Our student robotics team enters one season of an indoor competition and needs one robot for it. On a carpeted field it must collect foam rings, throw them into a raised opening, and finish the match hanging from a chain. Matches last two and a half minutes, with contact from robots of similar weight. Drivers must be able to travel sideways while the robot keeps aiming.

The ring is 356 mm across, 51 mm thick and weighs 235 g. The 1/4 in chain sags to 720 mm above the carpet, and the robot must also drive beneath it. The rules fix a 12 V, 18 Ah battery (181 x 76 x 167 mm, 5.9 kg), a 120 A main breaker, 40 A motor branches, and padded bumpers all round: plywood, foam noodles and cloth. Between matches two students have eight minutes to change the battery or a worn wheel.

The school workshop has printers, a lathe, a mill, saws, a router and sewing machines. Sponsors offer casting, welding, sheet cutting and bending, moulding, gear cutting, heat treatment and coating.

| Need | Target or limit |
|---|---|
| Number | 1 a year |
| Frame perimeter, without bumpers | 3,048 mm at most |
| Height when driving | 690 mm at most |
| Bumpers | wholly below 190.5 mm |
| Mass, ready to play | 65 kg at most |
| Driving speed | 5 m/s or more |
| Collecting | from the carpet, while driving |
| Throw | into an opening 2.0 m up, from 1.5 to 2.5 m away |
| Hanging | wheels 100 mm clear; 680 N in all; held with power cut |
| Knocks | 5 g in any level direction |
| Pit work | battery or wheel changed in 8 minutes |
| Materials, bought parts and outside work | 15,000 dollars |

---

**Getting a ring from carpet to opening**

The ring sets the layout. At 356 mm across it takes up about half the width of the largest square frame I can build, so it should travel in one straight line, seen from above. I collect at the rear, carry it up a ramp and throw it over the front. The frame is 686 mm square.

The throw sets the slope. The wheels release at 450 mm, so the opening is 1.55 m higher. From 1.5 m away the straight line to it already rises at 46 degrees, so a flatter launcher can never score from there. At 50 degrees, ballistics ask for 10.6 m/s from 1.5 m and 7.2 m/s from 2.5 m. Speed alone covers the range, and a pivoting launcher would cost another drive and more mass. A 60 degree ramp would need less speed. But over the same 330 mm run it lifts the release point to 628 mm and the upper wheels to about 714 mm, over the height limit.

An arm reaching over the bumper would collect well, but it needs its own actuator and takes the knocks. I put fixed rollers just inside the rear bumper instead, and the ring passes beneath it. The bumpers stand from 57.5 to 189.5 mm, which leaves 6.7 mm over the ring. That is tight, and the upper limit gives me only 1 mm more.

**Motors**

One type serves all fourteen drives: brushless, 6,380 rpm, 4.69 N m stalled, about 0.7 N m at 40 A, with its controller built in. One spare then covers everything, which suits the budget.

**Wheels that steer**

Fixed wheels on each side would be cheaper but cannot move sideways. I use four steered wheels, 552 mm apart across and 400 mm along. Both motors of each unit hang beside the wheel, which keeps mass low and the space above free.

The drive runs 14 to 50 teeth through an idler, then 28 to 16, then bevels of 15 to 45: 6.12:1. On a 101.6 mm wheel that is 5.54 m/s at free speed. At 40 A each wheel gets 0.7 x 6.12 x 0.92 = 3.9 N m, or 78 N at the carpet. Four give 310 N, or 5.3 m/s² for 58.3 kg.

Steering is 21.4:1 and gives 13.8 N m. Scrubbing a 38 mm wide tread under 143 N needs about 143 x 1.1 x 0.01 = 1.6 N m. A thin four-point bearing, 76.2 x 88.9 mm, takes weight and tilt together, so there is no second large bearing above it.

Apart from the bought motor pinions, the drive's spur gears are hardened 42CrMo4. The two larger gears of the steering are 7075 to save mass. The bevels come from a catalogue, because cutting four pairs specially would eat the budget. With the axle bolt and one spacer out, the wheel slides 5 mm off its pinion and drops out.

**Frame**

The rails are 50.8 x 25.4 x 3.2 mm 6061 tube, sawn and drilled in jigs. A welded frame would need straightening afterwards, so I rivet the rails to a 3 mm laser-cut pan and two gussets. Four M5 x 100 screws clamp each wheel unit to its rail ends.

**Rollers and launcher**

The pickup roller turns at 2,127 rpm. Over its 52.8 mm sleeve that is 5.9 m/s, faster than the robot drives, so it pulls a ring in and doesn't push it away. It presses the ring by 7 mm. A small kicker roller turns the ring upward, and a third roller sends it along the ramp. Two printed wedges centre it.

The feeder sits 302 mm before the launcher's nip. That is less than the ring's diameter, so the feeder or the launcher always has hold of it. A beam sensor stops the ring 53 mm short.

The launcher has two rows of four 101.6 mm rubber wheels, 38.1 mm apart, so they squeeze the ring by 12.7 mm. I estimate that the loaded steel shafts whirl near 6,700 rpm. Direct drive at 6,380 is too close, so belts of 18 to 24 teeth bring it down to 4,785 rpm. The treads still run at 25 m/s, more than twice the 10.6 m/s that the nearest throw asks. Each row has its own motor. The belts run at fixed centres worked out from their lengths, so there are no tensioners.

The side plates are 6.35 mm laser-cut aluminium, with the bearing seats bored in one set-up. They stand on four short angles.

**Reaching the chain and staying there**

The hooks must rise well past 720 mm, then come down far enough to lift the wheels. I want 335 mm of travel with 150 mm of overlap left. With one sliding tube, the fixed tube alone would end at 92 + 335 + 150 = 577 mm; springs and hook on top pass 700 mm. Two sliding stages, of 155 and 180 mm, run in a fixed tube that ends at 401 mm.

Constant-force springs lift the stages, and a 3 mm rope on a 25 mm drum pulls them down. Each side carries 340 N, plus 54 N from the lower springs. At 40 A the winch pulls 0.7 x 20 x 0.85 / 0.014 = 850 N. Without a current limit a stalled motor could pull 5.7 kN, so the 40 A setting is part of the design.

A planetary gearbox runs backwards under load. A spring-applied brake of 1 N m therefore sits behind it, against 394 x 0.014 / 20 = 0.28 N m. It closes whenever power goes.

Each head is two 4 mm plates with a falling latch at either tip. A webbing strap ties both heads together, so the two sides must move together.

**Making one**

At one a year nothing pays for a mould. Guides, shoes, latches, covers and the battery holder are printed in PETG; plates are laser-cut; bars and the long hexagonal shafts are sawn from stock.

**Power and wiring**

The battery stands behind the front rail, opposite the intake's weight. Its leads go to a plug on the front cross bar and on to a distribution hub on the pan, the positive one through the breaker on the right launcher plate. Fourteen channels of 40 A match the fourteen motors. One CAN chain links motors, encoders and hub. Clips hold the bundles on the cross rails and lead the encoder wires clear of the open gears.

**Assembly and pit work**

The wheel units are built on the bench and bolted to the frame. Then come the climbers and boards, and the launcher lowered as one piece. The intake slides in from behind, and the bumpers drop onto six studs. A strap and one plug free the battery.

**Check**

- Perimeter: met, 4 x 685.8 = 2,743 mm of the 3,048 mm allowed.
- Height: met, 595 mm over the strap on the hooks, against 690 mm. That also passes 125 mm beneath the chain.
- Bumpers: to be measured. They end at 189.5 mm on paper, and 1 mm is little for cloth stretched by hand.
- Mass: to be weighed. I count 58.3 kg, but the parts could add up to 6 % more, about 62 kg, only 3 kg under the limit of 65 kg.
- Speed: to be tested. 5.54 m/s leaves a tenth for drag and tread wear.
- Collecting: to be tested. Worn treads on soft carpet may leave only about 3 mm over the ring, and the intake plates clear the carpet by 7 mm.
- Throw: to be tested. The speed is there; slip and scatter are unknown.
- Hanging: the winches and brakes cover 680 N. The hook seats at 586 mm, which gives 134 mm of lift if the chain stays at 720 mm; its give under load, the rope with its knots and the robot's tilt as it hangs are to be tested. A weak spot is the printed upper shoe, which takes the top stop across its layers. The blow from the springs has to be worked out before release, and the shoe machined instead if its layers can't take it.
- Knocks: to be tested, once the battery has a stop behind it. The launcher's angles see about 61 MPa at 5 g. The battery holder's thin long walls lean on their neighbours. Behind, that is the distribution hub's plastic case, 1 mm away, which mustn't take the battery's 290 N: the wall needs a stop that bridges the hub and is fixed to the pan at both ends, which isn't in the model yet.
- Pit work: to be tested.
- Cost: not costed. One motor type, stock tube, catalogue bevels and printed parts serve it, but the whole list must be priced against 15,000 dollars before I order.

design.py (build123d, millimetres) builds the pieces and their assembly, and ends with product, the parts list, where each made piece names the folder of its shop programs. Its other words: bodies: what moves as one, the first standing still; joins: how the copies of a body hold; joints: a tree, each at 0 in the pose drawn; stops: copies that meet at the end of a range; couples: gears, screws, belts and cables; rolls: how it runs on the floor; springs: their two ends; cables: drawn only; order: each copy with the way it comes from, and how far; show: about six seconds of the product at work; along: threaded on before the wire is fixed; slings: cloth or cord fast to two bodies; yearly: how many are made in a year; spec: the ratings, loads, sizes and flows of such a product; drives: what moves each axis; tools: tool points with their payload. Part 1 of 5:

FILE: design.py
"""FRC robot 9496: swerve chassis, under-bumper intake, fixed ring launcher and two telescoping climbers."""
import functools
import math
from collections import defaultdict
from contextlib import contextmanager

from build123d import *


# ---- Standard sizes
INCH = 25.4
CLEAR = {3: 3.4, 4: 4.5, 5: 5.5, 6: 6.6}
PITCH = {3: 0.5, 4: 0.7, 5: 0.8, 6: 1, 8: 1.25}
RIVET_D, RIVET_HOLE, HEAD_HOLE = 4.8, 4.9, 9.5  # HEAD_HOLE passes an M5 cap head
PILOT = {2.9: 2.4, 4.2: 3.3}  # for thread-forming screws in printed pieces
HEX, HEX_BORE, HEX_CORNERS, SHAFT_TAP = 12.7, 12.75, 15, 16  # 1/2 in hex shaft
HEX_BEARING = dict(bore=HEX_BORE, outside=28.575, width=7.95, flange=31.1, rim=1.6)  # FR8 with a hex bore
F688 = dict(bore=8, outside=16, width=5, flange=18, rim=1.1)
B608 = dict(bore=8, outside=22, width=7)
B6802 = dict(bore=15, outside=24, width=5)
B6900 = dict(bore=10, outside=22, width=6)
MAIN_BEARING = dict(bore=76.2, outside=88.9, width=6.35)  # four-point contact, 3 x 3.5 x 0.25 in
HEX_SEAT, SEAT_16, SEAT_22, MAIN_SEAT = 28.565, 15.99, 21.99, 88.88  # N7 seats of these bearings
SEAT_24 = 24.02  # for retaining compound: the drive gear's press closes this seat by 0.02
MOTOR_D, MOTOR_L, MOTOR_SHAFT, MOTOR_REACH, MOTOR_SHOULDER = 60, 81, 8, 35, 4
MOTOR_PILOT, MOTOR_CIRCLE, MOTOR_TAP, MOTOR_LEADS = 19.05, 50.8, 10, 68  # CIM face; the leads leave 68 behind it
MOTOR_RPM, MOTOR_STALL, MOTOR_AT_40A = 6380, 4.69, 0.7
BY_BELT, BY_GEARS, BY_PLANETS = 0.96, 0.92, 0.85  # efficiencies
BELT_PITCH, BELT_W, BELT_BACK, BELT_LAND, BELT_TOOTH = 5, 9, 1.2, 0.6, 1.9  # HTD 5M
PULLEY_W, PULLEY_FLANGE = 15, 1.5
COLLAR_D, COLLAR_W, COLLAR_SCREW, SPACER_L = INCH, 10, (9.8, 3), 30
PRESS, BACKLASH, BREAK, PILOT_PLAY = 0.03, 0.1, 0.4, 0.15  # interference, play between teeth, edge chamfer, play round a motor's pilot
PLATE = 6.35
DOWEL, TEE_NUT_HOLE = 4, 6.5  # ISO 2338 pins, in reamed holes; the barrel of an M5 tee nut
P_CLIPS = {6: (10, 1.2, 11, 4), 10: (10, 1.2, 13, 4), 16: (12, 1.4, 16, 5)}  # by bore: width, band, from the cable to the screw, thread

# ---- Frame
HALF = 342.9
RAIL_W, RAIL_H, RAIL_WALL, RAIL_Z = 25.4, 50.8, INCH / 8, 33
RAIL_TOP = RAIL_Z + RAIL_H
MODULE_INSET, WHEELBASE = 66.7, 400
MODULE_X = HALF - MODULE_INSET
FRONT_Y = -MODULE_X
REAR_Y = FRONT_Y + WHEELBASE
FRAME_BACK = REAR_Y + MODULE_INSET
RAIL_LINE, RAIL_START = MODULE_INSET - RAIL_W / 2, MODULE_INSET - RAIL_W  # from a steering axis
RAIL_X = HALF - RAIL_W / 2
POST_X, POST_Y = HALF - RAIL_W - INCH, -60
CROSS_Y = (POST_Y - 45.7, POST_Y + 45.7)
SHEET = 3
END_RIVETS, SIDE_RIVETS, CROSS_RIVETS = (-165, -80, 0, 80, 165), (-170, -110, -10), (-290, -130, 130, 290)
GUSSET_IN, GUSSET_RIVETS = 212, (224, 250)
TRUNK_X, TRUNK_CLIP = 54, 16  # a bundle of cables is clipped to the cross rails on each side

# ---- Swerve module, about its steering axis, with the frame's corner toward -x, -y
WHEEL_D, WHEEL_W, RIM_D, RIM_BORE = 101.6, 38, 92, 84
AXLE_Z, AXLE_D, AXLE_L = WHEEL_D / 2, 10, 80
WEB = (-13, 9)  # the wheel's web, along its axle
WHEEL_SCREWS, WHEEL_WINDOWS, WINDOW_D = 19, 31, 15  # radii of the two rings of six holes
FORK_T, FORK_W, FORK_X, FORK_SCREW = 8, 40, (-33, 41), 12
WHEEL_SHIFT = 5  # with its axle drawn, the wheel slides this far off the bevel pinion and drops out
FORK_DOWEL, HUB_DOWEL = 12, 16  # lengths
HUB_Z, HUB_D, HUB_FLANGE, HUB_SHOULDER, HUB_SEAT, HUB_SCREWS = 103.5, 108, 9, 80, 3.5, 24
MAIN_Z, MAIN_T, MAIN_LIP, KEEPER_R = 116, 8, 85, 48
ARM, ARM_BOLTS, BLOCK_L = 89, (54, 79.4), 44.45
BOTTOM_T, BOTTOM_HOLE = 8, 114
TOP_Z, TOP_T = 157, 5
STANDOFFS, STANDOFF_D = ((38, -54), (72, 72), (-54, 38)), 12
SPIGOT_D, SPIGOT_L, SPIGOT_SEAT, END_FLOAT = 8, 2, 2.3, 0.2  # the standoffs locate the top plate; the shafts under it float
FACE = 7  # width of the spur gears
STEER_LEVEL, PLANET_LEVEL, MOTOR_LEVEL = 126, 134.6, 144
MODULE, FINE_MODULE, SHIFT = 1.25, 1, 0.3
PINION_N, IDLER_N, FIRST_N, SUN_N, PLANET_N, STEER_N = 14, 46, 50, 28, 16, 84
BEVEL_MODULE, BEVEL_N, CROWN_N, BEVEL_FACE, CROWN_WEB, CROWN_TAP = 1.5, 15, 45, 10, 5, 10
BEVEL_X = MODULE * (SUN_N + PLANET_N) / 2
BEVEL_HEX, STEER_HEX, CLIP_D, CLIP_T = 6.35, 8, 5, 0.7
BEVEL_WAY = 18  # between the bevel shaft's bearings; its rim stops their outer rings
COLUMN_FOOT, COLUMN_PRESS, COLUMN_Z, COLUMN_TOP, SUN_SEAT = 12, 0.035, 112, 161, 30
IDLER_SEAT, JOURNAL = 10, F688["bore"]
MOTOR_R, DRIVE_MOTOR_AT, STEER_MOTOR_AT = 90, 24, 66
COVER_AT, COVER_D, COVER_H, COVER_SCREW, COVER_WALL = 14, 84, 20, 28, 1.6
ENCODER, ENCODER_SCREW, MAGNET_POCKET = (20, 36, 9), 14, (6.1, 3)
MODULE_CLIP, MODULE_CLIP_AT, CLEAR_OF_GEARS = 6, 80, 134  # along the diagonal: the encoder's leads are held, and turn down beyond the gears
DRIVE_RATIO = FIRST_N / PINION_N * PLANET_N / SUN_N * CROWN_N / BEVEL_N
STEER_RATIO = FIRST_N / PINION_N * STEER_N / PINION_N

# ---- Launcher and feeder; pairs are (y, z)
SHOT, NIP_GAP = 50, 38.1
SIDE_X, SIDE_FRONT, SIDE_BACK, SIDE_UNDER = 195, -154, 0, 178
LOWER = (-122, 405)
FLY_D, FLY_W, FEED_D, FEED_W = 101.6, 38, 76.2, 25
LAUNCH_N, LAUNCH_MOTOR_N = 24, 18  # 4785 rpm, 71 % of the shafts' whirling speed
LAUNCH_CENTRES = {-1: 114.9, 1: 113.3}  # left and right, for belts of 335 and 590
BEARING_SCREW = 19  # two screws' heads keep each launcher bearing's flange
FEEDER, FEED_CENTRES, FEED_SLOPE = (165, 252), 138.7, 15
LARGE_N, SMALL_N, ROLLER_N = 36, 12, 18
BAR_Z, BAR_PLUG, PLUG_END, PLUG_SIDE, PLUG_IN = 230.4, (44, 18, 25), 15, 6.35, 10
PLUG_SHIFT = (BAR_PLUG[1] - RAIL_W) / 2 + RAIL_WALL  # a plug is screwed against one wall of its tube
RAMP_T, RAMP_W, RAMP_WIDE, RAMP_TOP, RAMP_STEP, RAMP_END = 3, 362, 586, -60, -461, -514  # along the shot, from the nip
RAMP_SCREWS, FOOT_X, FOOT_AT, ROD_AT, ROD_D = (-150, -50, 50, 150), 100, -502, -305, 12.7
GUIDE_H, GUIDE_SCREWS = 35, ((245, -473), (278, -485))
RING_D, RING_T, RING_AT = 355.6, 50.8, -231
BRACKET, BRACKET_SCREWS = (38.1, PLATE), (15, 30)  # from the heel, in both legs
BEAM_AT = -70

# ---- Intake; pairs are (y, z)
INTAKE_OUT = HALF - 3  # leaves room for the bumper's corner angles
INTAKE_X = INTAKE_OUT - PLATE
PICKUP, KICKER, KICKER_RIM, ROLLER_CENTRES, ROLLER_SLOPE = (315, 70), (251, 26), 19, 97.5, 133
INTAKE_CENTRES, INTAKE_SLOPE, INTAKE_MOTOR_X, INTAKE_POSTS, POST_D = 62, 70, -274, (10, 70, 190), 9.5
ROLLER_D, ROLLER_WALL, ROLLER_HUB, ROLLER_LIP = 50.8, 3, 20, 2
KICKER_D, KICKER_WALL = 7 / 8 * INCH, 1.6  # a tube keeps this roller under its whirling speed
SLEEVES = {"Roller": (52.8, ROLLER_D - 0.6), "Kicker": (25.4, KICKER_D - 0.6)}  # silicone, stretched by 14 and 17 %: outside and bore as fitted
ROLLER_SCREW, ROLLER_PILOT = 11, 15
ROLLER_END = INTAKE_X - HEX_BEARING["rim"] - COLLAR_W - SPACER_L
PICKUP_N, KICKER_N, REVERSER_AT, REVERSER_PIN = 32, 20, 200, (8, 16)  # the kicker turns at 70 % of its whirling speed
INTAKE_ROD, INTAKE_EYE, EYE_R, EYE_HOLES = (300, 170), (279, 191), 21, (13, (0, 90, 180))
INTAKE_BACK = HALF - 1
REAR_BAR = (INTAKE_BACK - RAIL_W / 2, 125.4)  # backs the rear bumper
BULKHEAD_T, BULKHEAD_LOW, BULKHEAD_HIGH, BULKHEAD_GAP = 12.7, 78, 124, 190
BULKHEAD_SCREWS, BULKHEAD_BOLTS, BULKHEAD_BOLT_Z = (45, 80, 112), (-150, -50, 50, 150), RAIL_Z + RAIL_H / 2

# ---- Climber: outer, middle and inner tube as (width, foot, top); then one entry for each sliding stage
TUBES, TUBE_WALL = ((50.8, RAIL_Z, 401), (38.1, 92, 441), (25.4, 110, 557)), INCH / 8
STROKES = (155, 180)
SPOOL_Z, CHEEK_T, CHEEK_SCREWS = (421, 453), 3, (((-12, 393), (12, 393)), ((0, 414), (0, 430)))
SLEEVE_LIP, SLEEVE_PLAY, FOOT_FLOOR, FOOT_H, FOOT_PLUG, STRIP_SCREW = 4, 0.35, (4, 6), 20, (11, 12), 7
STOP_PIN, STOP_Y = (5, 40), 6  # the inner tube's end lands on two steel pins through the middle tube
COIL_D, COIL_W, STRIP_HOLE, SPOOL_D, SPOOL_PITCH = 25, (19, 16), 3.2, 19, 23
STRIP_T, COIL_BORE, SPOOL_FLANGE = 0.25, 20, (23, 1.5)  # the springs curl to a bore of 18 when free, and grip their spools
ROLLER_RISE = COIL_D / 2 - STRIP_T - SPOOL_D / 2 - 0.05
ROPE_D, ROPE_HOLE, ROPE_WAYS = 3, 3.5, (19, 4.5)  # in the drum, and in the two shoes
WINDOW, WINDOW_Z = 32, 106  # with the hook raised, the rope is knotted to the drum through it
WINCH_Z, WINCH_BOLTS, WINCH_PILOT, WINCH_L, WINCH_RATIO = 64, (19, 12), 36, 62, 20
BRAKE_L, BRAKE_LEADS = 38, 12
DRUM_D, DRUM_FLANGE, DRUM_L, DRUM_CHEEK, DRUM_IN = 25, 35, 36, 3, 4
HOOK_T, HOOK_FOOT, HOOK_STEM, HOOK_TOP, HOOK_BOLTS = 4, 488, 13.5, 595, (498, 523, 548)
LATCH_AT, LATCH_R, LATCH_SWING, LATCH_NOSE, LATCH_TAIL, LATCH_T, LATCH_PIN_HOLE = (75, 564), 6, 34, 34, 13, 3, 4.3
ROOF_SLOPE, THROAT_R, THROAT_AT, ARCH_R, ARCH_AT = 22, 13, -19, 11, 16  # along the hook's roof, from where the latch's nose meets it
HOOK_LIP = (29.5, 550, 2.5)  # leaves 10 to the shut latch and 25 to the open one, for the field's 1/4 in chain
TAPE_Y, TAPE_Z, TAPE_W, TAPE_T, TAPE_LOOP = 35, 587.1, 9, 0.6, 15.5
CLAMP_Z, CLAMP_H, CLAMP_WALL, CLAMP_EAR, CLAMP_EAR_T, CLAMP_BOLT, CLAMP_PITCH = 349, 50, 5, 44, 8, 37.5, 12.7
BRACE_LEG, BRACE_SCREW, BRACE_RISE, BRACE_FOOT = (12, 39), 51, 14, 6  # behind the post's middle

# ---- Bumpers
BUMPER_IN, BUMPER_Z, BUMPER_H, BUMPER_EDGE = 346, 123.5, 132, 29
CLOTH, BOARD_T, NOODLE_D, NOODLE_BORE, NOODLE_L, NOODLE_SEAT = 1, 18, 63, 19, 664, 30
BUMPER_OUT = BUMPER_IN + 2 * CLOTH + BOARD_T + NOODLE_D
BUMPER_EAR, SEAM_X = 401, -229  # how far the cloth reaches at a corner; the seam in the front
CORNER_NOODLE_SEAT, CORNER_NOODLE_L = 27, 104
CORNER_ANGLE, CORNER_ANGLE_Z, CORNER_SCREWS, CORNER_REACH = (38.1, 3, 50), 131, (13, 37), 25
MOUNT, MOUNT_SCREW_Z, MOUNT_SCREWS = (25.4, 38.1, 3, 32), 20, (-9, 9)
MOUNT_X, MOUNT_Y, REAR_MOUNT_X = 130, 16.5, 280  # six studs in all
STAPLES = (-240, -80, 80, 240)

# ---- Electrics
BATTERY, BATTERY_Y, BATTERY_LID, TERMINAL = (181, 76, 167), -274, 156, (66, -22)
POCKET, POCKET_LEAD_IN = (184, 80), 2  # takes a battery of 7.1 x 3 in, plus 0.1 in
HOLDER_WALL, HOLDER_H, HOLDER_POST, HOLDER_SCREWS = 3, 88, 14, (100, 33)  # stands higher than the battery's centre of mass
PAD = (140, 50, (POCKET[1] - BATTERY[1]) / 2)  # foam, 3 thick before the battery goes in
STRAP_W, STRAP_T, STRAP_Y = 25, 1.5, 6
# boxes on the pan: size, centre, screws about the centre
HUB_BOX = ((225, 111, 40), (0, -174.5), [(x, y) for x in (-106, 106) for y in (-47, 47)])
CONTROLLER = ((146, 143, 35), (0, 85), [(x, y) for x in (-66, 66) for y in (-64, 64)])
REGULATOR = ((56, 52, 18), (-54, POST_Y), [(-22, -20), (22, 20)])
RELAY = ((50, 40, 22), (54, POST_Y), [(-19, -14), (19, 14)])
GYRO = ((45, 45, 13), (0, POST_Y), [(-17, -17), (17, 17)])
EAR_T, HUB_DECK, HUB_TERMINAL, HUB_ROW, HUB_END = 5, 24, 6, 40, 102
VISION, VISION_TIE = (50.8, 46, 113), 168
BREAKER, BREAKER_AT, BREAKER_SCREW, BREAKER_DECK, BREAKER_STUDS = (46, 74, 36), (-127, 156), 30, 20, ((10.5, -27), (-10.5, 27))
GUARD_W, GUARD_H, GUARD_WALL, GUARD_SCREW, GUARD_WINDOW = 30, 42, 4, 47, (10, 20)
RADIO, RADIO_AT, RADIO_SCREW, LAMP_AT, LAMP_D, LAMP_L = (95, 70, 25), (58, 262), 41, (22, 205), 22.5, 42
CABLE_WAY, CABLE_WAY_AT = (90, 34), (POST_Y, 156)
# cable clips outside the left launcher plate, and inside both: bore, place, and the way to the screw
RADIO_CLIP, INTAKE_CLIP, RISER_CLIP = (16, (-22, 181), 90), (10, (112, 200), 90), (10, (-92, 226), 180)
MOUNT_W, MOUNT_FRONT, MOUNT_KNEE, CAMERA_TILT, CAMERA_FACE, CAMERA_LENS = 58, -162, 312, 25, 46, 26
MOUNT_WALL, MOUNT_BOLT, MOUNT_CHIN, CAMERA_SCREW = 8, 36, 284, 14
LIGHT, LIGHT_Z, LIGHT_SCREW = (62, 26, 8), 298, 21
STRIP_Z, STRIP_L, STRIP_FEED, LED_PITCH, TIES = 249, 372, 84, 16.7, (-165, 100, 125, 150)
PLUG, PLUG_AT, PLUG_SCREW, PLUG_POLE = (36.5, 81, 16), (4, 195), (9.5, 22), 8  # SB50
RJ45, USB_A, PLUG_GRIP = (11.7, 8, 13), (12, 4.5, 9), 12  # plugs: wide, thick and how far they go in; the boot's length
LUG_D, LUG_L, LUG_WAYS = 15, 28, {-1: (0.4, 1, 0.3), 1: (-1, 0.15, 0.36)}

UP = (Align.CENTER, Align.CENTER, Align.MIN)
DOWN = (Align.CENTER, Align.CENTER, Align.MAX)
CUT = Mode.SUBTRACT
FLIP = Rot(180, 0, 0)


def polar(radius, angle, centre=(0, 0)):
    return centre[0] + radius * math.cos(math.radians(angle)), centre[1] + radius * math.sin(math.radians(angle))


def heading(a, b):
    return math.degrees(math.atan2(b[1] - a[1], b[0] - a[0]))


def between(a, reach_a, b, reach_b, side):
    """The centre of a gear that meshes with gears at a and b, to the left (1) or right (-1) of the line from a to b."""
    span = math.dist(a, b)
    return polar(reach_a, heading(a, b) + side * math.degrees(math.acos((reach_a**2 + span**2 - reach_b**2) / (2 * reach_a * span))), a)


def pitch_radius(teeth):
    return teeth * BELT_PITCH / (2 * math.pi)


DRIVE_MOTOR, STEER_MOTOR = polar(MOTOR_R, DRIVE_MOTOR_AT), polar(MOTOR_R, STEER_MOTOR_AT)
IDLER = between((0, 0), MODULE * (FIRST_N + IDLER_N) / 2, DRIVE_MOTOR, MODULE * (IDLER_N + PINION_N) / 2, -1)
STEER_SHAFT = between((0, 0), MODULE * (STEER_N + PINION_N) / 2, STEER_MOTOR, FINE_MODULE * (FIRST_N + PINION_N) / 2, 1)
FRAME_BOLTS = [p for s in ARM_BOLTS for p in ((s, -RAIL_LINE), (-RAIL_LINE, s))]
KEEPERS = [polar(KEEPER_R, 45 + 72 * k) for k in range(5)]
HUB_BOLTS, HUB_DOWELS = ([polar(HUB_SCREWS, a) for a in angles] for angles in ((60, 120, 240, 300), (90, 270)))
FORK_DOWELS = [(x + FORK_T / 2, 0) for x in FORK_X]
FORK_BOLTS = [(x, y) for x, _ in FORK_DOWELS for y in (-FORK_SCREW, FORK_SCREW)]
MODULE_CLIP_BOLT = polar(P_CLIPS[MODULE_CLIP][2], -45, polar(MODULE_CLIP_AT, 45))
COVER_BOLTS = [polar(COVER_SCREW, a, (COVER_AT, COVER_AT)) for a in (135, 315)]
ENCODER_BOLTS = [polar(ENCODER_SCREW, a) for a in (135, 315)]
CROWN_BOLTS, WINDOWS = ([polar(radius, turn + 60 * k) for k in range(6)] for radius, turn in ((WHEEL_SCREWS, 0), (WHEEL_WINDOWS, 30)))
RING_TOP = MAIN_Z + MAIN_BEARING["width"]
LOW_SEAT, HIGH_SEAT = MAIN_Z + MAIN_T + F688["rim"], TOP_Z - F688["rim"]  # the faces of the idler's and steering shaft's bearings
HIGH_SHOULDER = HIGH_SEAT - END_FLOAT

UPPER = polar(FLY_D + NIP_GAP, 90 - SHOT, LOWER)
NIP = polar((FLY_D + NIP_GAP) / 2, 90 - SHOT, LOWER)
LAUNCH_MOTORS = {side: (LOWER[0], LOWER[1] - centres) for side, centres in LAUNCH_CENTRES.items()}
FEED_MOTOR = polar(FEED_CENTRES, 180 + FEED_SLOPE, FEEDER)
LAUNCH_LEADS, FEED_LEADS = 0, 200  # the way the motors' leads point


def channel(along, above):
    """A point (y, z) of the ring's way: along the shot from the nip, and above the ring's middle."""
    return polar(above, 90 - SHOT, polar(along, 180 - SHOT, NIP))


RAMP_UNDER = -RING_T / 2 - RAMP_T
CROSS_BAR = (SIDE_FRONT + RAIL_W / 2, BAR_Z)
RAMP_BAR = channel(RAMP_TOP - RAIL_H / 2, RAMP_UNDER - RAIL_W / 2)
RAMP_ROD = channel(ROD_AT, RAMP_UNDER - ROD_D / 2)
BARS = ((CROSS_BAR, 90), (RAMP_BAR, 180 - SHOT))  # centre, and the way of the tube's long side
SIDE_OUT = SIDE_X + PLATE
PULLEY_X = SIDE_OUT + HEX_BEARING["rim"] + COLLAR_W
PULLEY_AT = PULLEY_X - SIDE_X  # from a motor's face
LIFTER = polar(ROLLER_CENTRES, ROLLER_SLOPE, PICKUP)
INTAKE_MOTOR = polar(INTAKE_CENTRES, INTAKE_SLOPE, LIFTER)
FIRST_REVERSER = polar(MODULE * (PICKUP_N + KICKER_N) / 2, REVERSER_AT, PICKUP)
REVERSERS = (FIRST_REVERSER, between(FIRST_REVERSER, MODULE * KICKER_N, KICKER, MODULE * KICKER_N, -1))
NOSE = polar(LATCH_R + 1, 270 - LATCH_SWING, polar(LATCH_NOSE - 1, 180 - LATCH_SWING, LATCH_AT))  # the centre of the open latch's upper edge
THROAT, ARCH = (polar(r - 1, 270 - ROOF_SLOPE, polar(along, -ROOF_SLOPE, NOSE)) for r, along in ((THROAT_R, THROAT_AT), (ARCH_R, ARCH_AT)))
STOP_PINS = [(s * STOP_Y, TUBES[2][1] - STOP_PIN[0] / 2) for s in (-1, 1)]
ROPE_R = (DRUM_D + ROPE_D) / 2
PAY_OUT = round(math.degrees(sum(STROKES) / ROPE_R))  # how far the drum turns
ROPE_QUARTERS = round(PAY_OUT / 90) + 2  # quarter turns of rope on it, with the hook down


def motor_bolts(centre, turn, angles=(0, 120, 240)):
    return [polar(MOTOR_CIRCLE / 2, turn + a, centre) for a in angles]


def spool_offsets(stage):
    """How far before and behind the post's middle a stage's guide roller and spring spool lie."""
    roller = TUBES[stage + 1][0] / 2 + STRIP_T + SPOOL_D / 2 + 0.05
    return roller, roller + SPOOL_PITCH


# ---- Outlines
def runs(circles):
    """The straight runs of a band drawn anticlockwise round circles (x, y, r); r < 0 lies outside the band. Each is (start, end, heading)."""
    found = []
    for a, b in zip(circles, circles[1:] + circles[:1]):
        way = heading(a, b) + math.degrees(math.asin((a[2] - b[2]) / math.dist(a[:2], b[:2])))
        found.append((polar(a[2], way - 90, a), polar(b[2], way - 90, b), way))
    return found


def band(circles, run=lambda a, b, way: [a, b]):
    """The closed wire round those circles; run gives the points of each straight."""
    edges, lines = [], runs(circles)
    for k, (a, b, way) in enumerate(lines):
        points = run(a, b, way)
        edges += [Edge.make_line(p, q) for p, q in zip(points, points[1:]) if math.dist(p, q) > 1e-6]
        circle, (after, _, next_way) = circles[(k + 1) % len(lines)], lines[(k + 1) % len(lines)]
        if circle[2]:
            sweep = (next_way - way) % 360 - (360 if circle[2] < 0 else 0)
            edges.append(Edge.make_three_point_arc(b, polar(circle[2], way - 90 + sweep / 2, circle), after))
    return Wire(edges)


def rounded(corners):
    """The circles that round the corners (x, y, r) of an anticlockwise polygon."""
    circles = []
    for before, c, after in zip(corners[-1:] + corners[:-1], corners, corners[1:] + corners[:1]):
        turn = (heading(c, after) - heading(before, c) + 180) % 360 - 180
        r = math.copysign(c[2], turn)
        circles.append((*polar(r / math.cos(math.radians(turn / 2)), heading(before, c) + 90 + turn / 2, c), r))
    return circles


def outline(circles):
    return Face(band(circles))


def polygon(corners):
    return outline(rounded([(*c, 0)[:3] for c in corners]))


def both_sides(half):
    """An outline that is symmetric about x = 0, from its right half, bottom to top."""
    return half + [(-c[0], *c[1:]) for c in half[::-1] if c[0]]


def section(profile):
    """Half of a turned piece's section, from points (r, z); a third number is a chamfer."""
    return Plane.XZ * Face(Wire.make_polygon([(*p, 0) for p in chamfered(profile)]))


def chamfered(profile):
    points = []
    for before, p, after in zip(profile[-1:] + profile[:-1], profile, profile[1:] + profile[:1]):
        points += [polar(p[2], heading(p, q), p) for q in (before, after)] if len(p) > 2 else [p]
    return points


def tube_profile(outside, bore, length):
    return [(bore / 2, 0, 0.3), (outside / 2, 0, 0.3), (outside / 2, length, 0.3), (bore / 2, length, 0.3)]


def tip_radius(module, teeth, shift=0):
    return module * (teeth / 2 + 1 + shift)


def flank(module, teeth, shift, radius, backlash=BACKLASH):
    """Half the angle that a 20 degree involute tooth takes at that radius."""
    pressure, pitch = math.radians(20), module * teeth / 2
    roll = math.acos(min(pitch * math.cos(pressure) / radius, 1))
    half = (module * (math.pi / 2 + 2 * shift * math.tan(pressure)) - backlash) / (2 * pitch)
    return math.degrees(half + math.tan(pressure) - pressure - math.tan(roll) + roll)


def gaps(module, teeth, shift=0):
    """What a hob takes from a gear's blank; a tooth stands on +x."""
    tip, root = tip_radius(module, teeth, shift), module * (teeth / 2 - 1.25 + shift)
    start = max(module * teeth / 2 * math.cos(math.radians(20)), root + 0.3 * module)
    radii, edges, step = (start, (start + tip) / 2, tip + 0.05), [], 360 / teeth
    halves = [flank(module, teeth, shift, r) for r in radii]
    foot = min(halves[0] + math.degrees(0.25 * module / root), step * 0.46)
    for k in range(teeth):
        rise, fall = ([polar(r, k * step + way * h) for r, h in zip(radii, halves)] for way in (-1, 1))
        before, after, following = (polar(root, k * step + a) for a in (-foot, foot, step - foot))
        edges += [Edge.make_line(before, rise[0]), Edge.make_three_point_arc(*rise), Edge.make_line(rise[2], fall[2]),
                  Edge.make_three_point_arc(*fall[::-1]), Edge.make_line(fall[0], after), Edge.make_line(after, following)]
    return Face(Wire.make_circle(tip + 1), [Wire(edges)])


def bevel_teeth(teeth, mate):
    """A straight bevel gear's teeth, as a pyramid from its apex at the origin toward -z, and a function that gives points (r, z) of its section."""
    cone, reach = math.atan2(teeth, mate), BEVEL_MODULE * math.hypot(teeth, mate) / 2
    virtual = teeth / math.cos(cone)
    heights = (-1.25, -0.5, 0, 0.5, 0.95) if teeth < mate else (-1.25, 0, 0.8)
    side = [(math.tan(cone + math.atan(h * BEVEL_MODULE / reach)), flank(BEVEL_MODULE, virtual, 0, BEVEL_MODULE * (virtual / 2 + h), 0.15) / math.cos(cone)) for h in heights]
    depth = reach * math.cos(cone) + 2.5 * BEVEL_MODULE
    ring = [polar(depth * slope, 360 * k / teeth + way * half) for k in range(teeth) for way in (-1, 1) for slope, half in side[::-way]]
    sections = [Wire.make_polygon([(x * f, y * f, -depth * f) for x, y in ring]) for f in (1, 0.35)]

    def spot(back, out):
        return (reach - back) * math.sin(cone) + out * math.cos(cone), -(reach - back) * math.cos(cone) + out * math.sin(cone)

    return Solid.make_loft(sections, ruled=True), spot


def pulley_outline(teeth):
    tip, step, edges = pitch_radius(teeth) - BELT_LAND, 360 / teeth, []
    for k in range(teeth):
        a, b, c = (polar(tip, (k + f) * step) for f in (0.17, 0.83, 1.17))
        edges += [Edge.make_three_point_arc(a, polar(tip - BELT_TOOTH - 0.2, (k + 0.5) * step), b), Edge.make_line(b, c)]
    return Face(Wire(edges))


def hexagon(flats):
    return Face(Wire.make_polygon([(*polar(flats / math.sqrt(3), 60 * k), 0) for k in range(6)]))


def motor_shaft(play=0):
    r, flat = MOTOR_SHAFT / 2 + play, MOTOR_SHAFT / 2 - 0.8 + play
    y = math.sqrt(r * r - flat * flat)
    return Face(Wire([Edge.make_three_point_arc((flat, y), (-r, 0), (flat, -y)), Edge.make_line((flat, -y), (flat, y))]))


def holes(points, d, depth=400, plane=Plane.XY):
    """Drills holes into the piece being built, from that plane down; without a depth, right through."""
    with Locations(plane):
        with Locations(*points):
            Cylinder(d / 2, depth, align=DOWN if depth < 400 else Align.CENTER, mode=CUT)


def seats(points, d, z, way=1, depth=40):
    """Bores seats with a lead-in, from the face at z that looks up (1) or down (-1)."""
    with Locations(*[Pos(*p, z) * Rot(90 - 90 * way, 0, 0) for p in points]):
        CounterSinkHole(d / 2, d / 2 + BREAK, depth, 90)


def facing(origin, z, x=None):
    return Plane(origin, x_dir=x, z_dir=z)


# ---- Standard parts
def make_screw(d, length, head="button"):
    """ISO 7380 button head, ISO 4762 cap head or ISO 10642 countersunk head."""
    tip = [(0, -length), (d * 0.38, -length), (d / 2, d * 0.12 - length)]
    wide, high = {"button": (10.5 if d == 6 else 1.9 * d, 0.55 * d), "cap": (1.5 * d + 1, d), "flat": (2.24 * d, 0)}[head]
    top = {"button": [(d / 2, 0), (wide / 2, 0), (wide / 2, 0.15 * high), (0.4 * wide, 0.62 * high), (0.22 * wide, high)],
           "cap": [(d / 2, 0), (wide / 2, 0), (wide / 2, high, 0.4)], "flat": [(d / 2, -0.62 * d), (wide / 2, 0)]}[head]
    with BuildPart() as screw:
        revolve(section(tip + top + [(0, high)]), Axis.Z)
        extrude(Pos(0, 0, high) * hexagon(d * (0.8 if head == "cap" else 0.6)), -0.4 * d, mode=CUT)
    return screw.part


def make_tapping_screw(d, length, head="pan"):
    top = [(d / 2, 0), (0.95 * d, 0), (0.95 * d, 0.45 * d), (0.6 * d, 0.8 * d), (0, 0.8 * d)] if head == "pan" else [(d / 2, -d / 2), (d, 0), (0, 0)]
    with BuildPart() as screw:
        revolve(section([(0, -length), (0.1 * d, -length), (d / 2, d - length)] + top), Axis.Z)
        with Locations((0, 0, top[-1][1])):
            Box(d, 0.2 * d, 0.7 * d, mode=CUT)
            Box(0.2 * d, d, 0.7 * d, mode=CUT)
    return screw.part


def make_lock_nut(d):
    flats, body, high = {4: (7, 3.2, 5), 5: (8, 4.7, 6.2), 8: (13, 6.8, 9.2)}[d]
    with BuildPart() as nut:
        extrude(hexagon(flats), body)
        Cylinder(flats * 0.46, high, align=UP)
        holes([(0, 0)], d)
    return nut.part


def make_rivet(grip=SHEET + RAIL_WALL):
    r = RIVET_D / 2
    with BuildPart() as rivet:
        revolve(section([(0, -grip - 4.8), (r, -grip - 4.8), (3.5, -grip - 1.9), (3.2, -grip), (r, -grip), (r, 0), (5, 0), (5, 0.7), (3.2, 1.7), (1.4, 2), (1.4, 0.6), (0, 0.6)]), Axis.Z)
    return rivet.part


def make_sleeve(outside, bore, length):
    with BuildPart() as sleeve:
        Cylinder(outside / 2, length, align=UP)
        Cylinder(bore / 2, length, align=UP, mode=CUT)
    return sleeve.part


def make_pin(d, length):
    with BuildPart() as pin:
        revolve(section([(0, 0), (d / 2, 0, 0.3), (d / 2, length, 0.3), (0, length)]), Axis.Z)
    return pin.part


def make_spring_pin(d, length):
    """ISO 8752, as fitted; it runs down from z = 0, and its slot faces -y."""
    wall = d / 5
    with BuildPart() as pin:
        Cylinder(d / 2, length, align=DOWN)
        chamfer(pin.edges().filter_by(GeomType.CIRCLE), wall, wall / 2)
        holes([(0, 0)], d - 2 * wall)
        with Locations((0, -d / 2)):
            Box(0.6, d, length, align=DOWN, mode=CUT)
    return pin.part


def make_tee_nut():
    """M5 x 10; the flange lies on z = 0. The four prongs that are cut from it and bite into the wood are left out."""
    r, sheet, prong, root = 8.5, 1.2, 5, 3.5
    with BuildPart() as nut:
        Cylinder(r, sheet, align=UP)
        for k in range(4):
            extrude(Rot(0, 0, 90 * k) * polygon([(r - root, 0), (r + 1.5, 0), (r, prong)]), sheet, mode=CUT)
        Cylinder(TEE_NUT_HOLE / 2, 10 - sheet, align=DOWN)
        holes([(0, 0)], 5)
    return nut.part


def make_p_clip(d):
    """Its legs lie on z = 0, with the screw at +x; the cables run along y."""
    wide, band, reach, thread = P_CLIPS[d]
    with BuildPart() as clip:
        with BuildSketch(Plane.XZ):
            Rectangle(reach + wide / 2, 2 * band, align=(Align.MIN, Align.MIN))
            with Locations((0, d / 2 + band)):
                Circle(d / 2 + band)
                Circle(d / 2, mode=CUT)
        extrude(amount=wide / 2, both=True)
        fillet(clip.edges().filter_by(Axis.Z).group_by(Axis.X)[-1], 0.4 * wide)
        holes([(reach, 0)], CLEAR[thread])
    return clip.part


def make_clip(groove, outside, thick, mouth):
    with BuildPart() as clip:
        Cylinder(outside / 2, thick, align=UP)
        holes([(0, 0)], groove)
        Box(outside, mouth, 3 * thick, align=(Align.MIN, Align.CENTER, Align.CENTER), mode=CUT)
    return clip.part


def make_shoulder_screw(d, length, thread, reach):
    with BuildPart() as screw:
        r, head, high = d / 2 - 0.02, d * 0.8, d * 0.7
        revolve(section([(0, -length - reach), (thread / 2, -length - reach, 0.6), (thread / 2, -length), (r, -length, 0.3), (r, 0), (head, 0), (head, high, 0.5), (0, high)]), Axis.Z)
        extrude(Pos(0, 0, high) * hexagon(d / 2), -d * 0.4, mode=CUT)
    return screw.part


def raceway(bore, outside, width, play):
    r, high = (bore + (outside - bore) * (0.62 if bore > 50 else 0.45)) / 2 - play, 0.08 * (outside - bore)
    return [(r, 0), (r, 0.3 * width + play), (r + high, 0.3 * width + play), (r + high, 0.7 * width - play), (r, 0.7 * width - play), (r, width)]


def make_outer_ring(bore, outside, width, flange=0, rim=0):
    """A flange lies at z = 0."""
    lip = [(outside / 2, rim), (flange / 2, rim), (flange / 2, 0)] if flange else [(outside / 2, 0, 0.3)]
    with BuildPart() as ring:
        revolve(section([*raceway(bore, outside, width, 0), (outside / 2, width, 0.3), *lip]), Axis.Z)
    return ring.part


def make_inner_ring(bore, outside, width, **flange):
    r = bore / 2 - 0.5 * (bore == HEX_BORE)
    with BuildPart() as ring:
        revolve(section([(r, 0, 0.3), *raceway(bore, outside, width, 0.04), (r, width, 0.3)]), Axis.Z)
        if bore == HEX_BORE:
            extrude(hexagon(bore), width, mode=CUT)
    return ring.part


def make_hex_collar():
    r, seat = COLLAR_D / 2, facing((*COLLAR_SCREW, COLLAR_W / 2), (0, 1, 0))
    with BuildPart() as collar:
        revolve(section([(0, 0), (9, 0), (9, 0.5), (r, 0.5, 0.5), (r, COLLAR_W - 0.5, 0.5), (9, COLLAR_W - 0.5), (9, COLLAR_W), (0, COLLAR_W)]), Axis.Z)
        extrude(hexagon(HEX), COLLAR_W, mode=CUT)
        Box(r, 1, COLLAR_W, align=(Align.MIN, Align.CENTER, Align.MIN), mode=CUT)
        holes([(0, 0)], 6, 10, seat.offset(10))
        holes([(0, 0)], CLEAR[3], COLLAR_SCREW[1], seat)
        holes([(0, 0)], 3, 14, seat)
    return collar.part


def make_motor():
    """Its face lies on z = 0 and its leads leave toward +x."""
    r = MOTOR_D / 2
    with BuildPart() as motor:
        revolve(section([(0, -MOTOR_L), (r, -MOTOR_L, 3), (r, -57), (r - 0.6, -57), (r - 0.6, -56), (r, -56), (r, 0, 1), (MOTOR_PILOT / 2, 0), (MOTOR_PILOT / 2, 3, 0.4), (0, 3)]), Axis.Z)
        with Locations((r, 0, -MOTOR_LEADS)):
            Box(4, 18, 12)
        for way in (150, 170):  # two dimples beside the end cap's seam
            holes([(0, 0)], 3, 1.5, facing((*polar(r, way), -52), (*polar(1, way), 0)))
        holes([(0, 0)], 10.1, 53, Plane.XY.offset(3))
        holes(motor_bolts((0, 0), 0, range(0, 360, 60)), 5, MOTOR_TAP)
    return motor.part


def make_motor_rotor():
    with BuildPart() as rotor:
        with Locations((0, 0, MOTOR_SHOULDER)):
            Cylinder(5, 53.9, align=DOWN)
        extrude(motor_shaft(), MOTOR_REACH - 0.1)
        holes([(0, 0)], 4, 10, Plane.XY.offset(MOTOR_REACH))
    return rotor.part


def make_pinion(module):
    """A motor's pinion with its spacer; z = 0 is the motor's face."""
    low, tip = MOTOR_LEVEL - MAIN_Z, tip_radius(module, PINION_N, SHIFT)
    with BuildPart() as pinion:
        revolve(section([(0, MOTOR_SHOULDER), (5.4, MOTOR_SHOULDER), (5.4, low), (tip, low), (tip, MOTOR_REACH), (0, MOTOR_REACH)]), Axis.Z)
        extrude(gaps(module, PINION_N, SHIFT), MOTOR_REACH, mode=CUT)
        extrude(motor_shaft(0.02), MOTOR_REACH, mode=CUT)
    return pinion.part


def make_pulley(teeth, bore="hex"):
    """With a "motor" bore it has a long hub, and z = 0 is the motor's face."""
    low = PULLEY_AT if bore == "motor" else 0
    with BuildPart() as pulley:
        extrude(Pos(0, 0, low) * pulley_outline(teeth), PULLEY_W)
        with Locations((0, 0, low), (0, 0, low + PULLEY_W - PULLEY_FLANGE)):
            Cylinder(pitch_radius(teeth) + 2, PULLEY_FLANGE, align=UP)
        if bore == "motor":
            with Locations((0, 0, MOTOR_SHOULDER)):
                Cylinder(6, MOTOR_REACH - MOTOR_SHOULDER, align=UP)
            extrude(motor_shaft(0.02), MOTOR_REACH, mode=CUT)
        elif bore == "hex":
            extrude(hexagon(HEX_BORE), PULLEY_W, mode=CUT)
        else:
            revolve(section([(0, 0), *raceway(HEX_BORE, 32, PULLEY_W, 0), (0, PULLEY_W)]), Axis.Z, mode=CUT)
    return pulley.part


def make_belt(pulleys):
    """Round pulleys (centre, teeth), anticlockwise; the teeth that lie in the pulleys' grooves are left out."""

    def toothed(a, b, way):
        count = int(math.dist(a, b) / BELT_PITCH) - 4
        first = (math.dist(a, b) - (count - 1) * BELT_PITCH) / 2
        tooth = ((-1.7, 0), (-0.9, BELT_TOOTH), (0.9, BELT_TOOTH), (1.7, 0))
        return [a, *(polar(h, way + 90, polar(first + k * BELT_PITCH + s, way, a)) for k in range(count) for s, h in tooth), b]

    back, land = ([(*centre, pitch_radius(teeth) + h) for centre, teeth in pulleys] for h in (BELT_BACK, -BELT_LAND))
    with BuildPart() as belt:
        extrude(Face(band(back), [band(land, toothed)]), BELT_W / 2, both=True)
    return belt.part


def make_rubber_wheel(d, width, rim, spokes):
    """A tread on a spoked hub with a hex bore."""
    with BuildPart() as wheel:
        revolve(section([(0, 0), (11, 0), (12, width / 2 - 3), (rim - 1, width / 2 - 3), (rim, 0), (d / 2, 0, 1.2), (d / 2, width, 1.2), (rim, width),
                         (rim - 1, width / 2 + 3), (12, width / 2 + 3), (11, width), (0, width)]), Axis.Z)
        holes([polar((rim + 11) / 2, 360 * k / spokes) for k in range(spokes)], (rim - 13) * 0.8)
        extrude(hexagon(HEX_BORE), width, mode=CUT)
    return wheel.part


# ---- Frame: tubes lie along x, at their height above the floor
def box_section(wide, high, wall):
    with BuildSketch() as tube:
        Rectangle(wide, high)
        Rectangle(wide - 2 * wall, high - 2 * wall, mode=CUT)
    return tube.sketch


RAIL_SECTION = Plane.YZ.shift_origin((0, 0, RAIL_Z + RAIL_H / 2))
RAIL_ABOVE, RAIL_BELOW = Plane.XY.offset(RAIL_TOP), Plane.XY.offset(RAIL_Z + RAIL_WALL)
END_RAIL_L, SIDE_RAIL_L, CROSS_RAIL_L = 2 * (MODULE_X - RAIL_START), WHEELBASE - 2 * RAIL_START, 2 * (HALF - RAIL_W)
SIDE_RAIL_Y = (FRONT_Y + REAR_Y) / 2
TOWER_BOLTS_X = [s * (SIDE_X - x) for s in (-1, 1) for x in BRACKET_SCREWS]
WINCH_HOLES = [(s * WINCH_BOLTS[0], WINCH_Z + t * WINCH_BOLTS[1]) for s in (-1, 1) for t in (-1, 1)]


def stud_holes(points, top=RAIL_TOP):
    """A bumper's stud is a screw that goes in through a tube's floor and stands out of its tapped top."""
    holes(points, 5, RAIL_WALL, Plane.XY.offset(top))
    holes(points, HEAD_HOLE, RAIL_WALL, Plane.XY.offset(top - RAIL_H + RAIL_WALL))


def make_end_rail(rear):
    with BuildPart() as rail:
        extrude(RAIL_SECTION * box_section(RAIL_W, RAIL_H, RAIL_WALL), END_RAIL_L / 2, both=True)
        holes([(s * (MODULE_X - b), 0) for s in (-1, 1) for b in ARM_BOLTS], CLEAR[5])
        holes([(x, 0) for x in END_RIVETS], RIVET_HOLE, RAIL_WALL, RAIL_BELOW)
        if rear:
            bolts = [(x, BULKHEAD_BOLT_Z) for x in BULKHEAD_BOLTS]
            holes(bolts, CLEAR[5], plane=Plane.XZ)
            holes(bolts, HEAD_HOLE, RAIL_WALL, Plane.XZ.offset(RAIL_W / 2))
        else:
            stud_holes([(-MOUNT_X, 0), (MOUNT_X, 0)])
    return rail.part


def make_side_rail(side):
    """Its x is the robot's y, from the middle of the wheelbase; the winch's screws go in through its outer wall."""
    with BuildPart() as rail:
        extrude(RAIL_SECTION * box_section(RAIL_W, RAIL_H, RAIL_WALL), SIDE_RAIL_L / 2, both=True)
        holes([(s * (WHEELBASE / 2 - b), 0) for s in (-1, 1) for b in ARM_BOLTS], CLEAR[5])
        stud_holes([(MOUNT_Y - SIDE_RAIL_Y, 0)])
        holes([(y - SIDE_RAIL_Y, 0) for y in SIDE_RIVETS], RIVET_HOLE, RAIL_WALL, RAIL_BELOW)
        holes([(y - SIDE_RAIL_Y, 0) for y in (POST_Y, CROSS_Y[1])], RIVET_HOLE, RAIL_WALL, RAIL_ABOVE)
        winch = [(POST_Y + y - SIDE_RAIL_Y, z) for y, z in WINCH_HOLES]
        holes(winch, CLEAR[5], plane=Plane.XZ)
        holes(winch, HEAD_HOLE, RAIL_WALL, Plane.XZ.offset(side * (RAIL_W - RAIL_WALL) / 2 + RAIL_WALL / 2))
    return rail.part


def make_cross_rail():
    with BuildPart() as rail:
        extrude(RAIL_SECTION * box_section(RAIL_W, RAIL_H, RAIL_WALL), CROSS_RAIL_L / 2, both=True)
        holes([(x, 0) for x in CROSS_RIVETS], RIVET_HOLE, RAIL_WALL, RAIL_BELOW)
        holes([(s * x, 0) for s in (-1, 1) for x in GUSSET_RIVETS], RIVET_HOLE, RAIL_WALL, RAIL_ABOVE)
        holes([(x, 0) for x in TOWER_BOLTS_X], CLEAR[5])
        holes([(s * (TRUNK_X - P_CLIPS[TRUNK_CLIP][2]), 0) for s in (-1, 1)], 5, RAIL_WALL, RAIL_ABOVE)
    return rail.part


END_RAIL_Y = (-RAIL_X, FRAME_BACK - RAIL_W / 2)
PAN_RIVETS = [(x, y) for y in END_RAIL_Y for x in END_RIVETS] + [(s * RAIL_X, y) for s in (-1, 1) for y in SIDE_RIVETS] + [(x, y) for y in CROSS_Y for x in CROSS_RIVETS]
TOWER_BOLTS = [(x, y) for x in TOWER_BOLTS_X for y in CROSS_Y]
FRAME_STUDS = [(s * MOUNT_X, -RAIL_X) for s in (-1, 1)] + [(s * RAIL_X, MOUNT_Y) for s in (-1, 1)]
HOLDER_BOLTS = [(s * HOLDER_SCREWS[0], t * HOLDER_SCREWS[1]) for s in (-1, 1) for t in (-1, 1)]
STRAP_X = POCKET[0] / 2 + HOLDER_WALL
GUSSET_HOLES = [(x, y) for x in GUSSET_RIVETS for y in CROSS_Y] + [(RAIL_X, POST_Y), (RAIL_X, CROSS_Y[1])]


def make_belly_pan():
    x, front, rear = MODULE_X - ARM - 2, FRONT_Y + ARM + 2, REAR_Y - ARM - 2
    with BuildPart() as pan:
        extrude(polygon(both_sides([(x, -HALF, 3), (x, front, 12), (HALF, front, 3), (HALF, rear, 3), (x, rear, 12), (x, FRAME_BACK, 3)])), SHEET)
        holes(PAN_RIVETS, RIVET_HOLE)
        holes(FRAME_STUDS, HEAD_HOLE)
        holes(TOWER_BOLTS + [(x, BATTERY_Y + y) for x, y in HOLDER_BOLTS], CLEAR[5])
        holes([(c[0] + x, c[1] + y) for _, c, screws in (HUB_BOX, CONTROLLER, REGULATOR, RELAY, GYRO) for x, y in screws], CLEAR[4])
        with BuildSketch():  # for the battery's strap
            with Locations(*[(s * (STRAP_X + 2), BATTERY_Y + STRAP_Y) for s in (-1, 1)]):
                SlotOverall(STRAP_W + 6, 4, rotation=90)
        extrude(amount=SHEET, mode=CUT)
    return pan.part


def make_gusset():
    front, rear, post = CROSS_Y[0] - RAIL_W / 2, CROSS_Y[1] + RAIL_W / 2, INCH + 0.6
    with BuildPart() as gusset:
        extrude(polygon([(GUSSET_IN, front, 3), (HALF, front, 3), (HALF, rear, 3), (GUSSET_IN, rear, 3), (GUSSET_IN, POST_Y + 32, 3), (POST_X - 35, POST_Y + 32, 3), (POST_X - 29, POST_Y + post, 3),
                         (POST_X + post + 1, POST_Y + post, 1.5), (POST_X + post + 1, POST_Y - post, 1.5), (POST_X - 29, POST_Y - post, 3), (POST_X - 35, POST_Y - 32, 3), (GUSSET_IN, POST_Y - 32, 3)]), SHEET)
        holes(GUSSET_HOLES, RIVET_HOLE)
    return gusset.part


def angle_section(wide, high, wall):
    return polygon([(0, 0), (wide, 0), (wide, wall), (wall, wall), (wall, high), (0, high)])


def make_launcher_bracket():
    with BuildPart() as bracket:
        extrude(angle_section(BRACKET[0], BRACKET[0], BRACKET[1]), RAIL_W / 2, both=True)
        for leg in (Plane.XZ, Plane.YZ):
            holes([(s, 0) for s in BRACKET_SCREWS], 5, plane=leg)
    return bracket.part


# ---- Swerve module: turned pieces stand at their height above the floor
def make_main_plate():
    edge, end = MODULE_INSET - 6, ARM - 6
    with BuildPart() as plate:
        extrude(outline([(-edge, -edge, 6), (end, -edge, 6), (ARM + 10, -RAIL_START, -10), (*DRIVE_MOTOR, 32),
                         (*STEER_MOTOR, 32), (-RAIL_START, ARM + 10, -10), (-edge, end, 6)]), MAIN_T)
        seats([(0, 0)], MAIN_SEAT, 0, -1, MAIN_BEARING["width"])
        holes([(0, 0)], MAIN_LIP)
        seats([IDLER, STEER_SHAFT], SEAT_16, MAIN_T)
        holes([DRIVE_MOTOR, STEER_MOTOR], MOTOR_PILOT + PILOT_PLAY)
        holes(FRAME_BOLTS + motor_bolts(DRIVE_MOTOR, DRIVE_MOTOR_AT) + motor_bolts(STEER_MOTOR, STEER_MOTOR_AT), CLEAR[5])
        holes(KEEPERS + list(STANDOFFS), 5)
        seats(STANDOFFS, SPIGOT_D, MAIN_T, depth=SPIGOT_SEAT)
    return plate.part


def make_top_plate():
    a, b, c = STANDOFFS
    with BuildPart() as plate:
        extrude(outline([(*a, 8), (*IDLER, 14), (*b, 8), (*STEER_SHAFT, 14), (*c, 8), (0, 0, 24)]), TOP_T)
        seats([IDLER, STEER_SHAFT, (0, 0)], SEAT_16, 0, -1)
        holes(STANDOFFS, CLEAR[5])
        seats(STANDOFFS, SPIGOT_D, 0, -1, SPIGOT_SEAT)
        holes([*COVER_BOLTS, MODULE_CLIP_BOLT], 4)
        holes(ENCODER_BOLTS, 3)
    return plate.part


def make_bottom_plate():
    edge, end, inner = MODULE_INSET - 6, ARM - 6, RAIL_START + 6
    with BuildPart() as plate:
        extrude(outline([(-edge, -edge, 6), (end, -edge, 6), (end, -inner, 6), (0, 0, BOTTOM_HOLE / 2 + 8), (-inner, end, 6), (-edge, end, 6)]), BOTTOM_T)
        holes([(0, 0)], BOTTOM_HOLE)
        holes(FRAME_BOLTS, 5)
    return plate.part


def make_rail_block():
    with BuildPart() as block:
        Box(BLOCK_L, RAIL_W, MAIN_Z - RAIL_TOP, align=UP)
        holes([(b - sum(ARM_BOLTS) / 2, 0) for b in ARM_BOLTS], CLEAR[5])
    return block.part


SPIGOT_R = MAIN_BEARING["bore"] / 2
HUB_PROFILE = [(COLUMN_FOOT / 2 + 0.05, HUB_Z, BREAK), (HUB_D / 2, HUB_Z, BREAK), (HUB_D / 2, HUB_Z + HUB_FLANGE, BREAK), (HUB_SHOULDER / 2, HUB_Z + HUB_FLANGE),
               (HUB_SHOULDER / 2, MAIN_Z), (SPIGOT_R, MAIN_Z), (SPIGOT_R, RING_TOP, BREAK), (COLUMN_FOOT / 2 + 0.05, RING_TOP, BREAK)]
STEER_TIP, STEER_TOP = tip_radius(MODULE, STEER_N, -SHIFT), STEER_LEVEL + FACE

STEER_GEAR_PROFILE = [(COLUMN_FOOT / 2, RING_TOP, BREAK), (HUB_SHOULDER / 2, RING_TOP), (HUB_SHOULDER / 2, STEER_LEVEL), (STEER_TIP, STEER_LEVEL), (STEER_TIP, STEER_TOP), (COLUMN_FOOT / 2, STEER_TOP, BREAK)]
SUN_TOP = MOTOR_LEVEL + FACE
COLUMN_R, COLUMN_CLIP = B6802["bore"] / 2, (14.3, 1.1)  # DIN 471, 15 x 1
COLUMN_PROFILE = [(0, COLUMN_Z), ((COLUMN_FOOT + COLUMN_PRESS) / 2, COLUMN_Z, 0.6), ((COLUMN_FOOT + COLUMN_PRESS) / 2, STEER_TOP), (9, STEER_TOP), (9, PLANET_LEVEL), (COLUMN_R, PLANET_LEVEL),
                  (COLUMN_R, TOP_Z - 1.5, BREAK), (5, TOP_Z - 1.5), (5, COLUMN_TOP, BREAK), (0, COLUMN_TOP)]
SUN_TIP, SUN_BORE = tip_radius(MODULE, SUN_N, -SHIFT), SEAT_24 / 2
SUN_PROFILE = [(SUN_BORE, PLANET_LEVEL, BREAK), (SUN_TIP, PLANET_LEVEL), (SUN_TIP, PLANET_LEVEL + FACE), (SUN_SEAT / 2 + 0.5, PLANET_LEVEL + FACE), (SUN_SEAT / 2 + 0.5, MOTOR_LEVEL),
               ((SUN_SEAT + PRESS) / 2, MOTOR_LEVEL), ((SUN_SEAT + PRESS) / 2, SUN_TOP, BREAK), (SUN_BORE, SUN_TOP, BREAK), (SUN_BORE, SUN_TOP - B6802["width"]),
               (SUN_BORE - 1, SUN_TOP - B6802["width"]), (SUN_BORE - 1, PLANET_LEVEL + B6802["width"]), (SUN_BORE, PLANET_LEVEL + B6802["width"])]
SEAT_IN = F688["width"]
IDLER_SHAFT_PROFILE = [(0, LOW_SEAT - SEAT_IN), (JOURNAL / 2, LOW_SEAT - SEAT_IN, BREAK), (JOURNAL / 2, LOW_SEAT), (5.5, LOW_SEAT), (5.5, MOTOR_LEVEL), ((IDLER_SEAT + PRESS) / 2, MOTOR_LEVEL),
                       ((IDLER_SEAT + PRESS) / 2, HIGH_SHOULDER, 0.3), (JOURNAL / 2, HIGH_SHOULDER), (JOURNAL / 2, HIGH_SEAT + SEAT_IN, BREAK), (0, HIGH_SEAT + SEAT_IN)]
PINION_TIP, STEER_HEX_R = tip_radius(MODULE, PINION_N, SHIFT), STEER_HEX / math.sqrt(3) + 0.1
STEER_SHAFT_PROFILE = [(0, LOW_SEAT - SEAT_IN), (JOURNAL / 2, LOW_SEAT - SEAT_IN, BREAK), (JOURNAL / 2, LOW_SEAT), (5.5, LOW_SEAT), (5.5, STEER_LEVEL), (PINION_TIP, STEER_LEVEL), (PINION_TIP, STEER_TOP),
                       (6, STEER_TOP), (6, MOTOR_LEVEL), (STEER_HEX_R, MOTOR_LEVEL), (STEER_HEX_R, HIGH_SHOULDER), (JOURNAL / 2, HIGH_SHOULDER), (JOURNAL / 2, HIGH_SEAT + SEAT_IN, BREAK), (0, HIGH_SEAT + SEAT_IN)]
CROWN_SEAT = B6900["width"] - 2  # this bearing stands 2 proud and centres the bevel gear
WHEEL_PROFILE = [(RIM_BORE / 2, -WHEEL_W / 2, BREAK), (RIM_D / 2, -WHEEL_W / 2, BREAK), (RIM_D / 2, WHEEL_W / 2, BREAK), (RIM_BORE / 2, WHEEL_W / 2, BREAK), (RIM_BORE / 2, WEB[1]), (SEAT_22 / 2, WEB[1], BREAK),
                 (SEAT_22 / 2, WEB[1] - CROWN_SEAT), (10, WEB[1] - CROWN_SEAT), (10, WEB[0] + B6900["width"]), (SEAT_22 / 2, WEB[0] + B6900["width"]), (SEAT_22 / 2, WEB[0], BREAK), (RIM_BORE / 2, WEB[0])]
SHORT_SPACER = tube_profile(14, AXLE_D + 0.1, WEB[0] - FORK_X[0] - FORK_T)
LONG_SPACER = tube_profile(14, AXLE_D + 0.1, FORK_X[1] - WEB[1] + CROWN_SEAT - B6900["width"])
STANDOFF_L, STANDOFF_FIT = TOP_Z - MAIN_Z - MAIN_T, (SPIGOT_D - 0.02) / 2
MODULE_STANDOFF = [(2.6, -SPIGOT_L, 0.3), (STANDOFF_FIT, -SPIGOT_L, 0.3), (STANDOFF_FIT, 0), (STANDOFF_D / 2, 0, 0.3), (STANDOFF_D / 2, STANDOFF_L, 0.3), (STANDOFF_FIT, STANDOFF_L),
                   (STANDOFF_FIT, STANDOFF_L + SPIGOT_L, 0.3), (2.6, STANDOFF_L + SPIGOT_L, 0.3)]
# plain spur gears: module, teeth, shift, face, bore, hex bore or not, and a boss (diameter, height) below (-) or above (+)
GEARS = {
    "drive": (MODULE, FIRST_N, SHIFT, FACE, SUN_SEAT, False, None),
    "idler": (MODULE, IDLER_N, -SHIFT, FACE, IDLER_SEAT, False, None),
    "planet": (MODULE, PLANET_N, SHIFT, FACE, BEVEL_HEX + 0.05, True, (10.5, STEER_TOP - PLANET_LEVEL)),
    "steering": (FINE_MODULE, FIRST_N, -SHIFT, FACE, STEER_HEX + 0.05, True, (11.4, HIGH_SHOULDER - SUN_TOP - 0.1)),
    "pickup": (MODULE, PICKUP_N, 0, COLLAR_W - 1, HEX_BORE, True, (19, -1)),
    "kicker": (MODULE, KICKER_N, 0, COLLAR_W - 1, HEX_BORE, True, (19, -1)),
    "reverser": (MODULE, KICKER_N, 0, COLLAR_W - 1, SEAT_16, False, None),
}
REVERSER_W = GEARS["reverser"][3] + 2 * F688["rim"]  # over its bearings' flanges
GEAR_SPACER_L = (REVERSER_PIN[1] - REVERSER_W - END_FLOAT) / 2
GEAR_SPACER = tube_profile(11, REVERSER_PIN[0] + 0.1, GEAR_SPACER_L)


def gear_profile(kind):
    module, teeth, shift, face, bore, _, boss = GEARS[kind]
    tip, (boss_d, boss_h) = tip_radius(module, teeth, shift), boss or (0, 0)
    below = [(boss_d / 2, boss_h), (boss_d / 2, 0)] if boss_h < 0 else []
    above = [(boss_d / 2, face), (boss_d / 2, face + boss_h)] if boss_h > 0 else []
    return [(bore / 2, min(boss_h, 0), 0.3), *below, (tip, 0), (tip, face), *above, (bore / 2, face + max(boss_h, 0), 0.3)]


def make_gear(kind):
    module, teeth, shift, face, bore, hexed, _ = GEARS[kind]
    with BuildPart() as gear:
        revolve(section(gear_profile(kind)), Axis.Z)
        extrude(gaps(module, teeth, shift), face, mode=CUT)
        if hexed:
            extrude(hexagon(bore), 2 * face, both=True, mode=CUT)
    return gear.part


def make_turned(profile):
    with BuildPart() as piece:
        revolve(section(profile), Axis.Z)
    return piece.part


def make_hub():
    with BuildPart() as hub:
        revolve(section(HUB_PROFILE), Axis.Z)
        seats([(BEVEL_X, 0)], SEAT_22, HUB_Z, -1, B608["width"])
        holes([(BEVEL_X, 0)], BEVEL_WAY)
        holes(HUB_DOWELS + FORK_DOWELS, DOWEL)
        holes(HUB_BOLTS, 5)
        holes(FORK_BOLTS, CLEAR[5])
        holes(FORK_BOLTS, HEAD_HOLE, RING_TOP - HUB_Z - HUB_SEAT, Plane.XY.offset(RING_TOP))
    return hub.part


def make_steering_gear():
    with BuildPart() as gear:
        revolve(section(STEER_GEAR_PROFILE), Axis.Z)
        seats([(BEVEL_X, 0)], SEAT_22, STEER_TOP, depth=B608["width"])
        holes([(BEVEL_X, 0)], BEVEL_WAY)
        holes(HUB_DOWELS, DOWEL)
        holes(HUB_BOLTS, CLEAR[5])
        extrude(Pos(0, 0, STEER_LEVEL) * gaps(MODULE, STEER_N, -SHIFT), FACE, mode=CUT)
    return gear.part


def make_column():
    groove, wide = COLUMN_CLIP
    with BuildPart() as column:
        revolve(section(COLUMN_PROFILE), Axis.Z)
        revolve(section([(groove / 2, SUN_TOP), (9, SUN_TOP), (9, SUN_TOP + wide), (groove / 2, SUN_TOP + wide)]), Axis.Z, mode=CUT)
        holes([(0, 0)], *MAGNET_POCKET, Plane.XY.offset(COLUMN_TOP))
    return column.part


def make_sun_gear():
    with BuildPart() as gear:
        revolve(section(SUN_PROFILE), Axis.Z)
        extrude(Pos(0, 0, PLANET_LEVEL) * gaps(MODULE, SUN_N, -SHIFT), FACE, mode=CUT)
    return gear.part


def make_steering_shaft():
    with BuildPart() as shaft:
        revolve(section(STEER_SHAFT_PROFILE), Axis.Z)
        extrude(Pos(0, 0, STEER_LEVEL) * gaps(MODULE, PINION_N, SHIFT), FACE, mode=CUT)
        extrude(Pos(0, 0, MOTOR_LEVEL) * Face(Wire.make_circle(8), [hexagon(STEER_HEX).outer_wire()]), HIGH_SHOULDER - MOTOR_LEVEL, mode=CUT)
    return shaft.part


FORK_TOP, FORK_TAP, FORK_REAM = HUB_Z - AXLE_Z, 15, FORK_DOWEL / 2 + 1
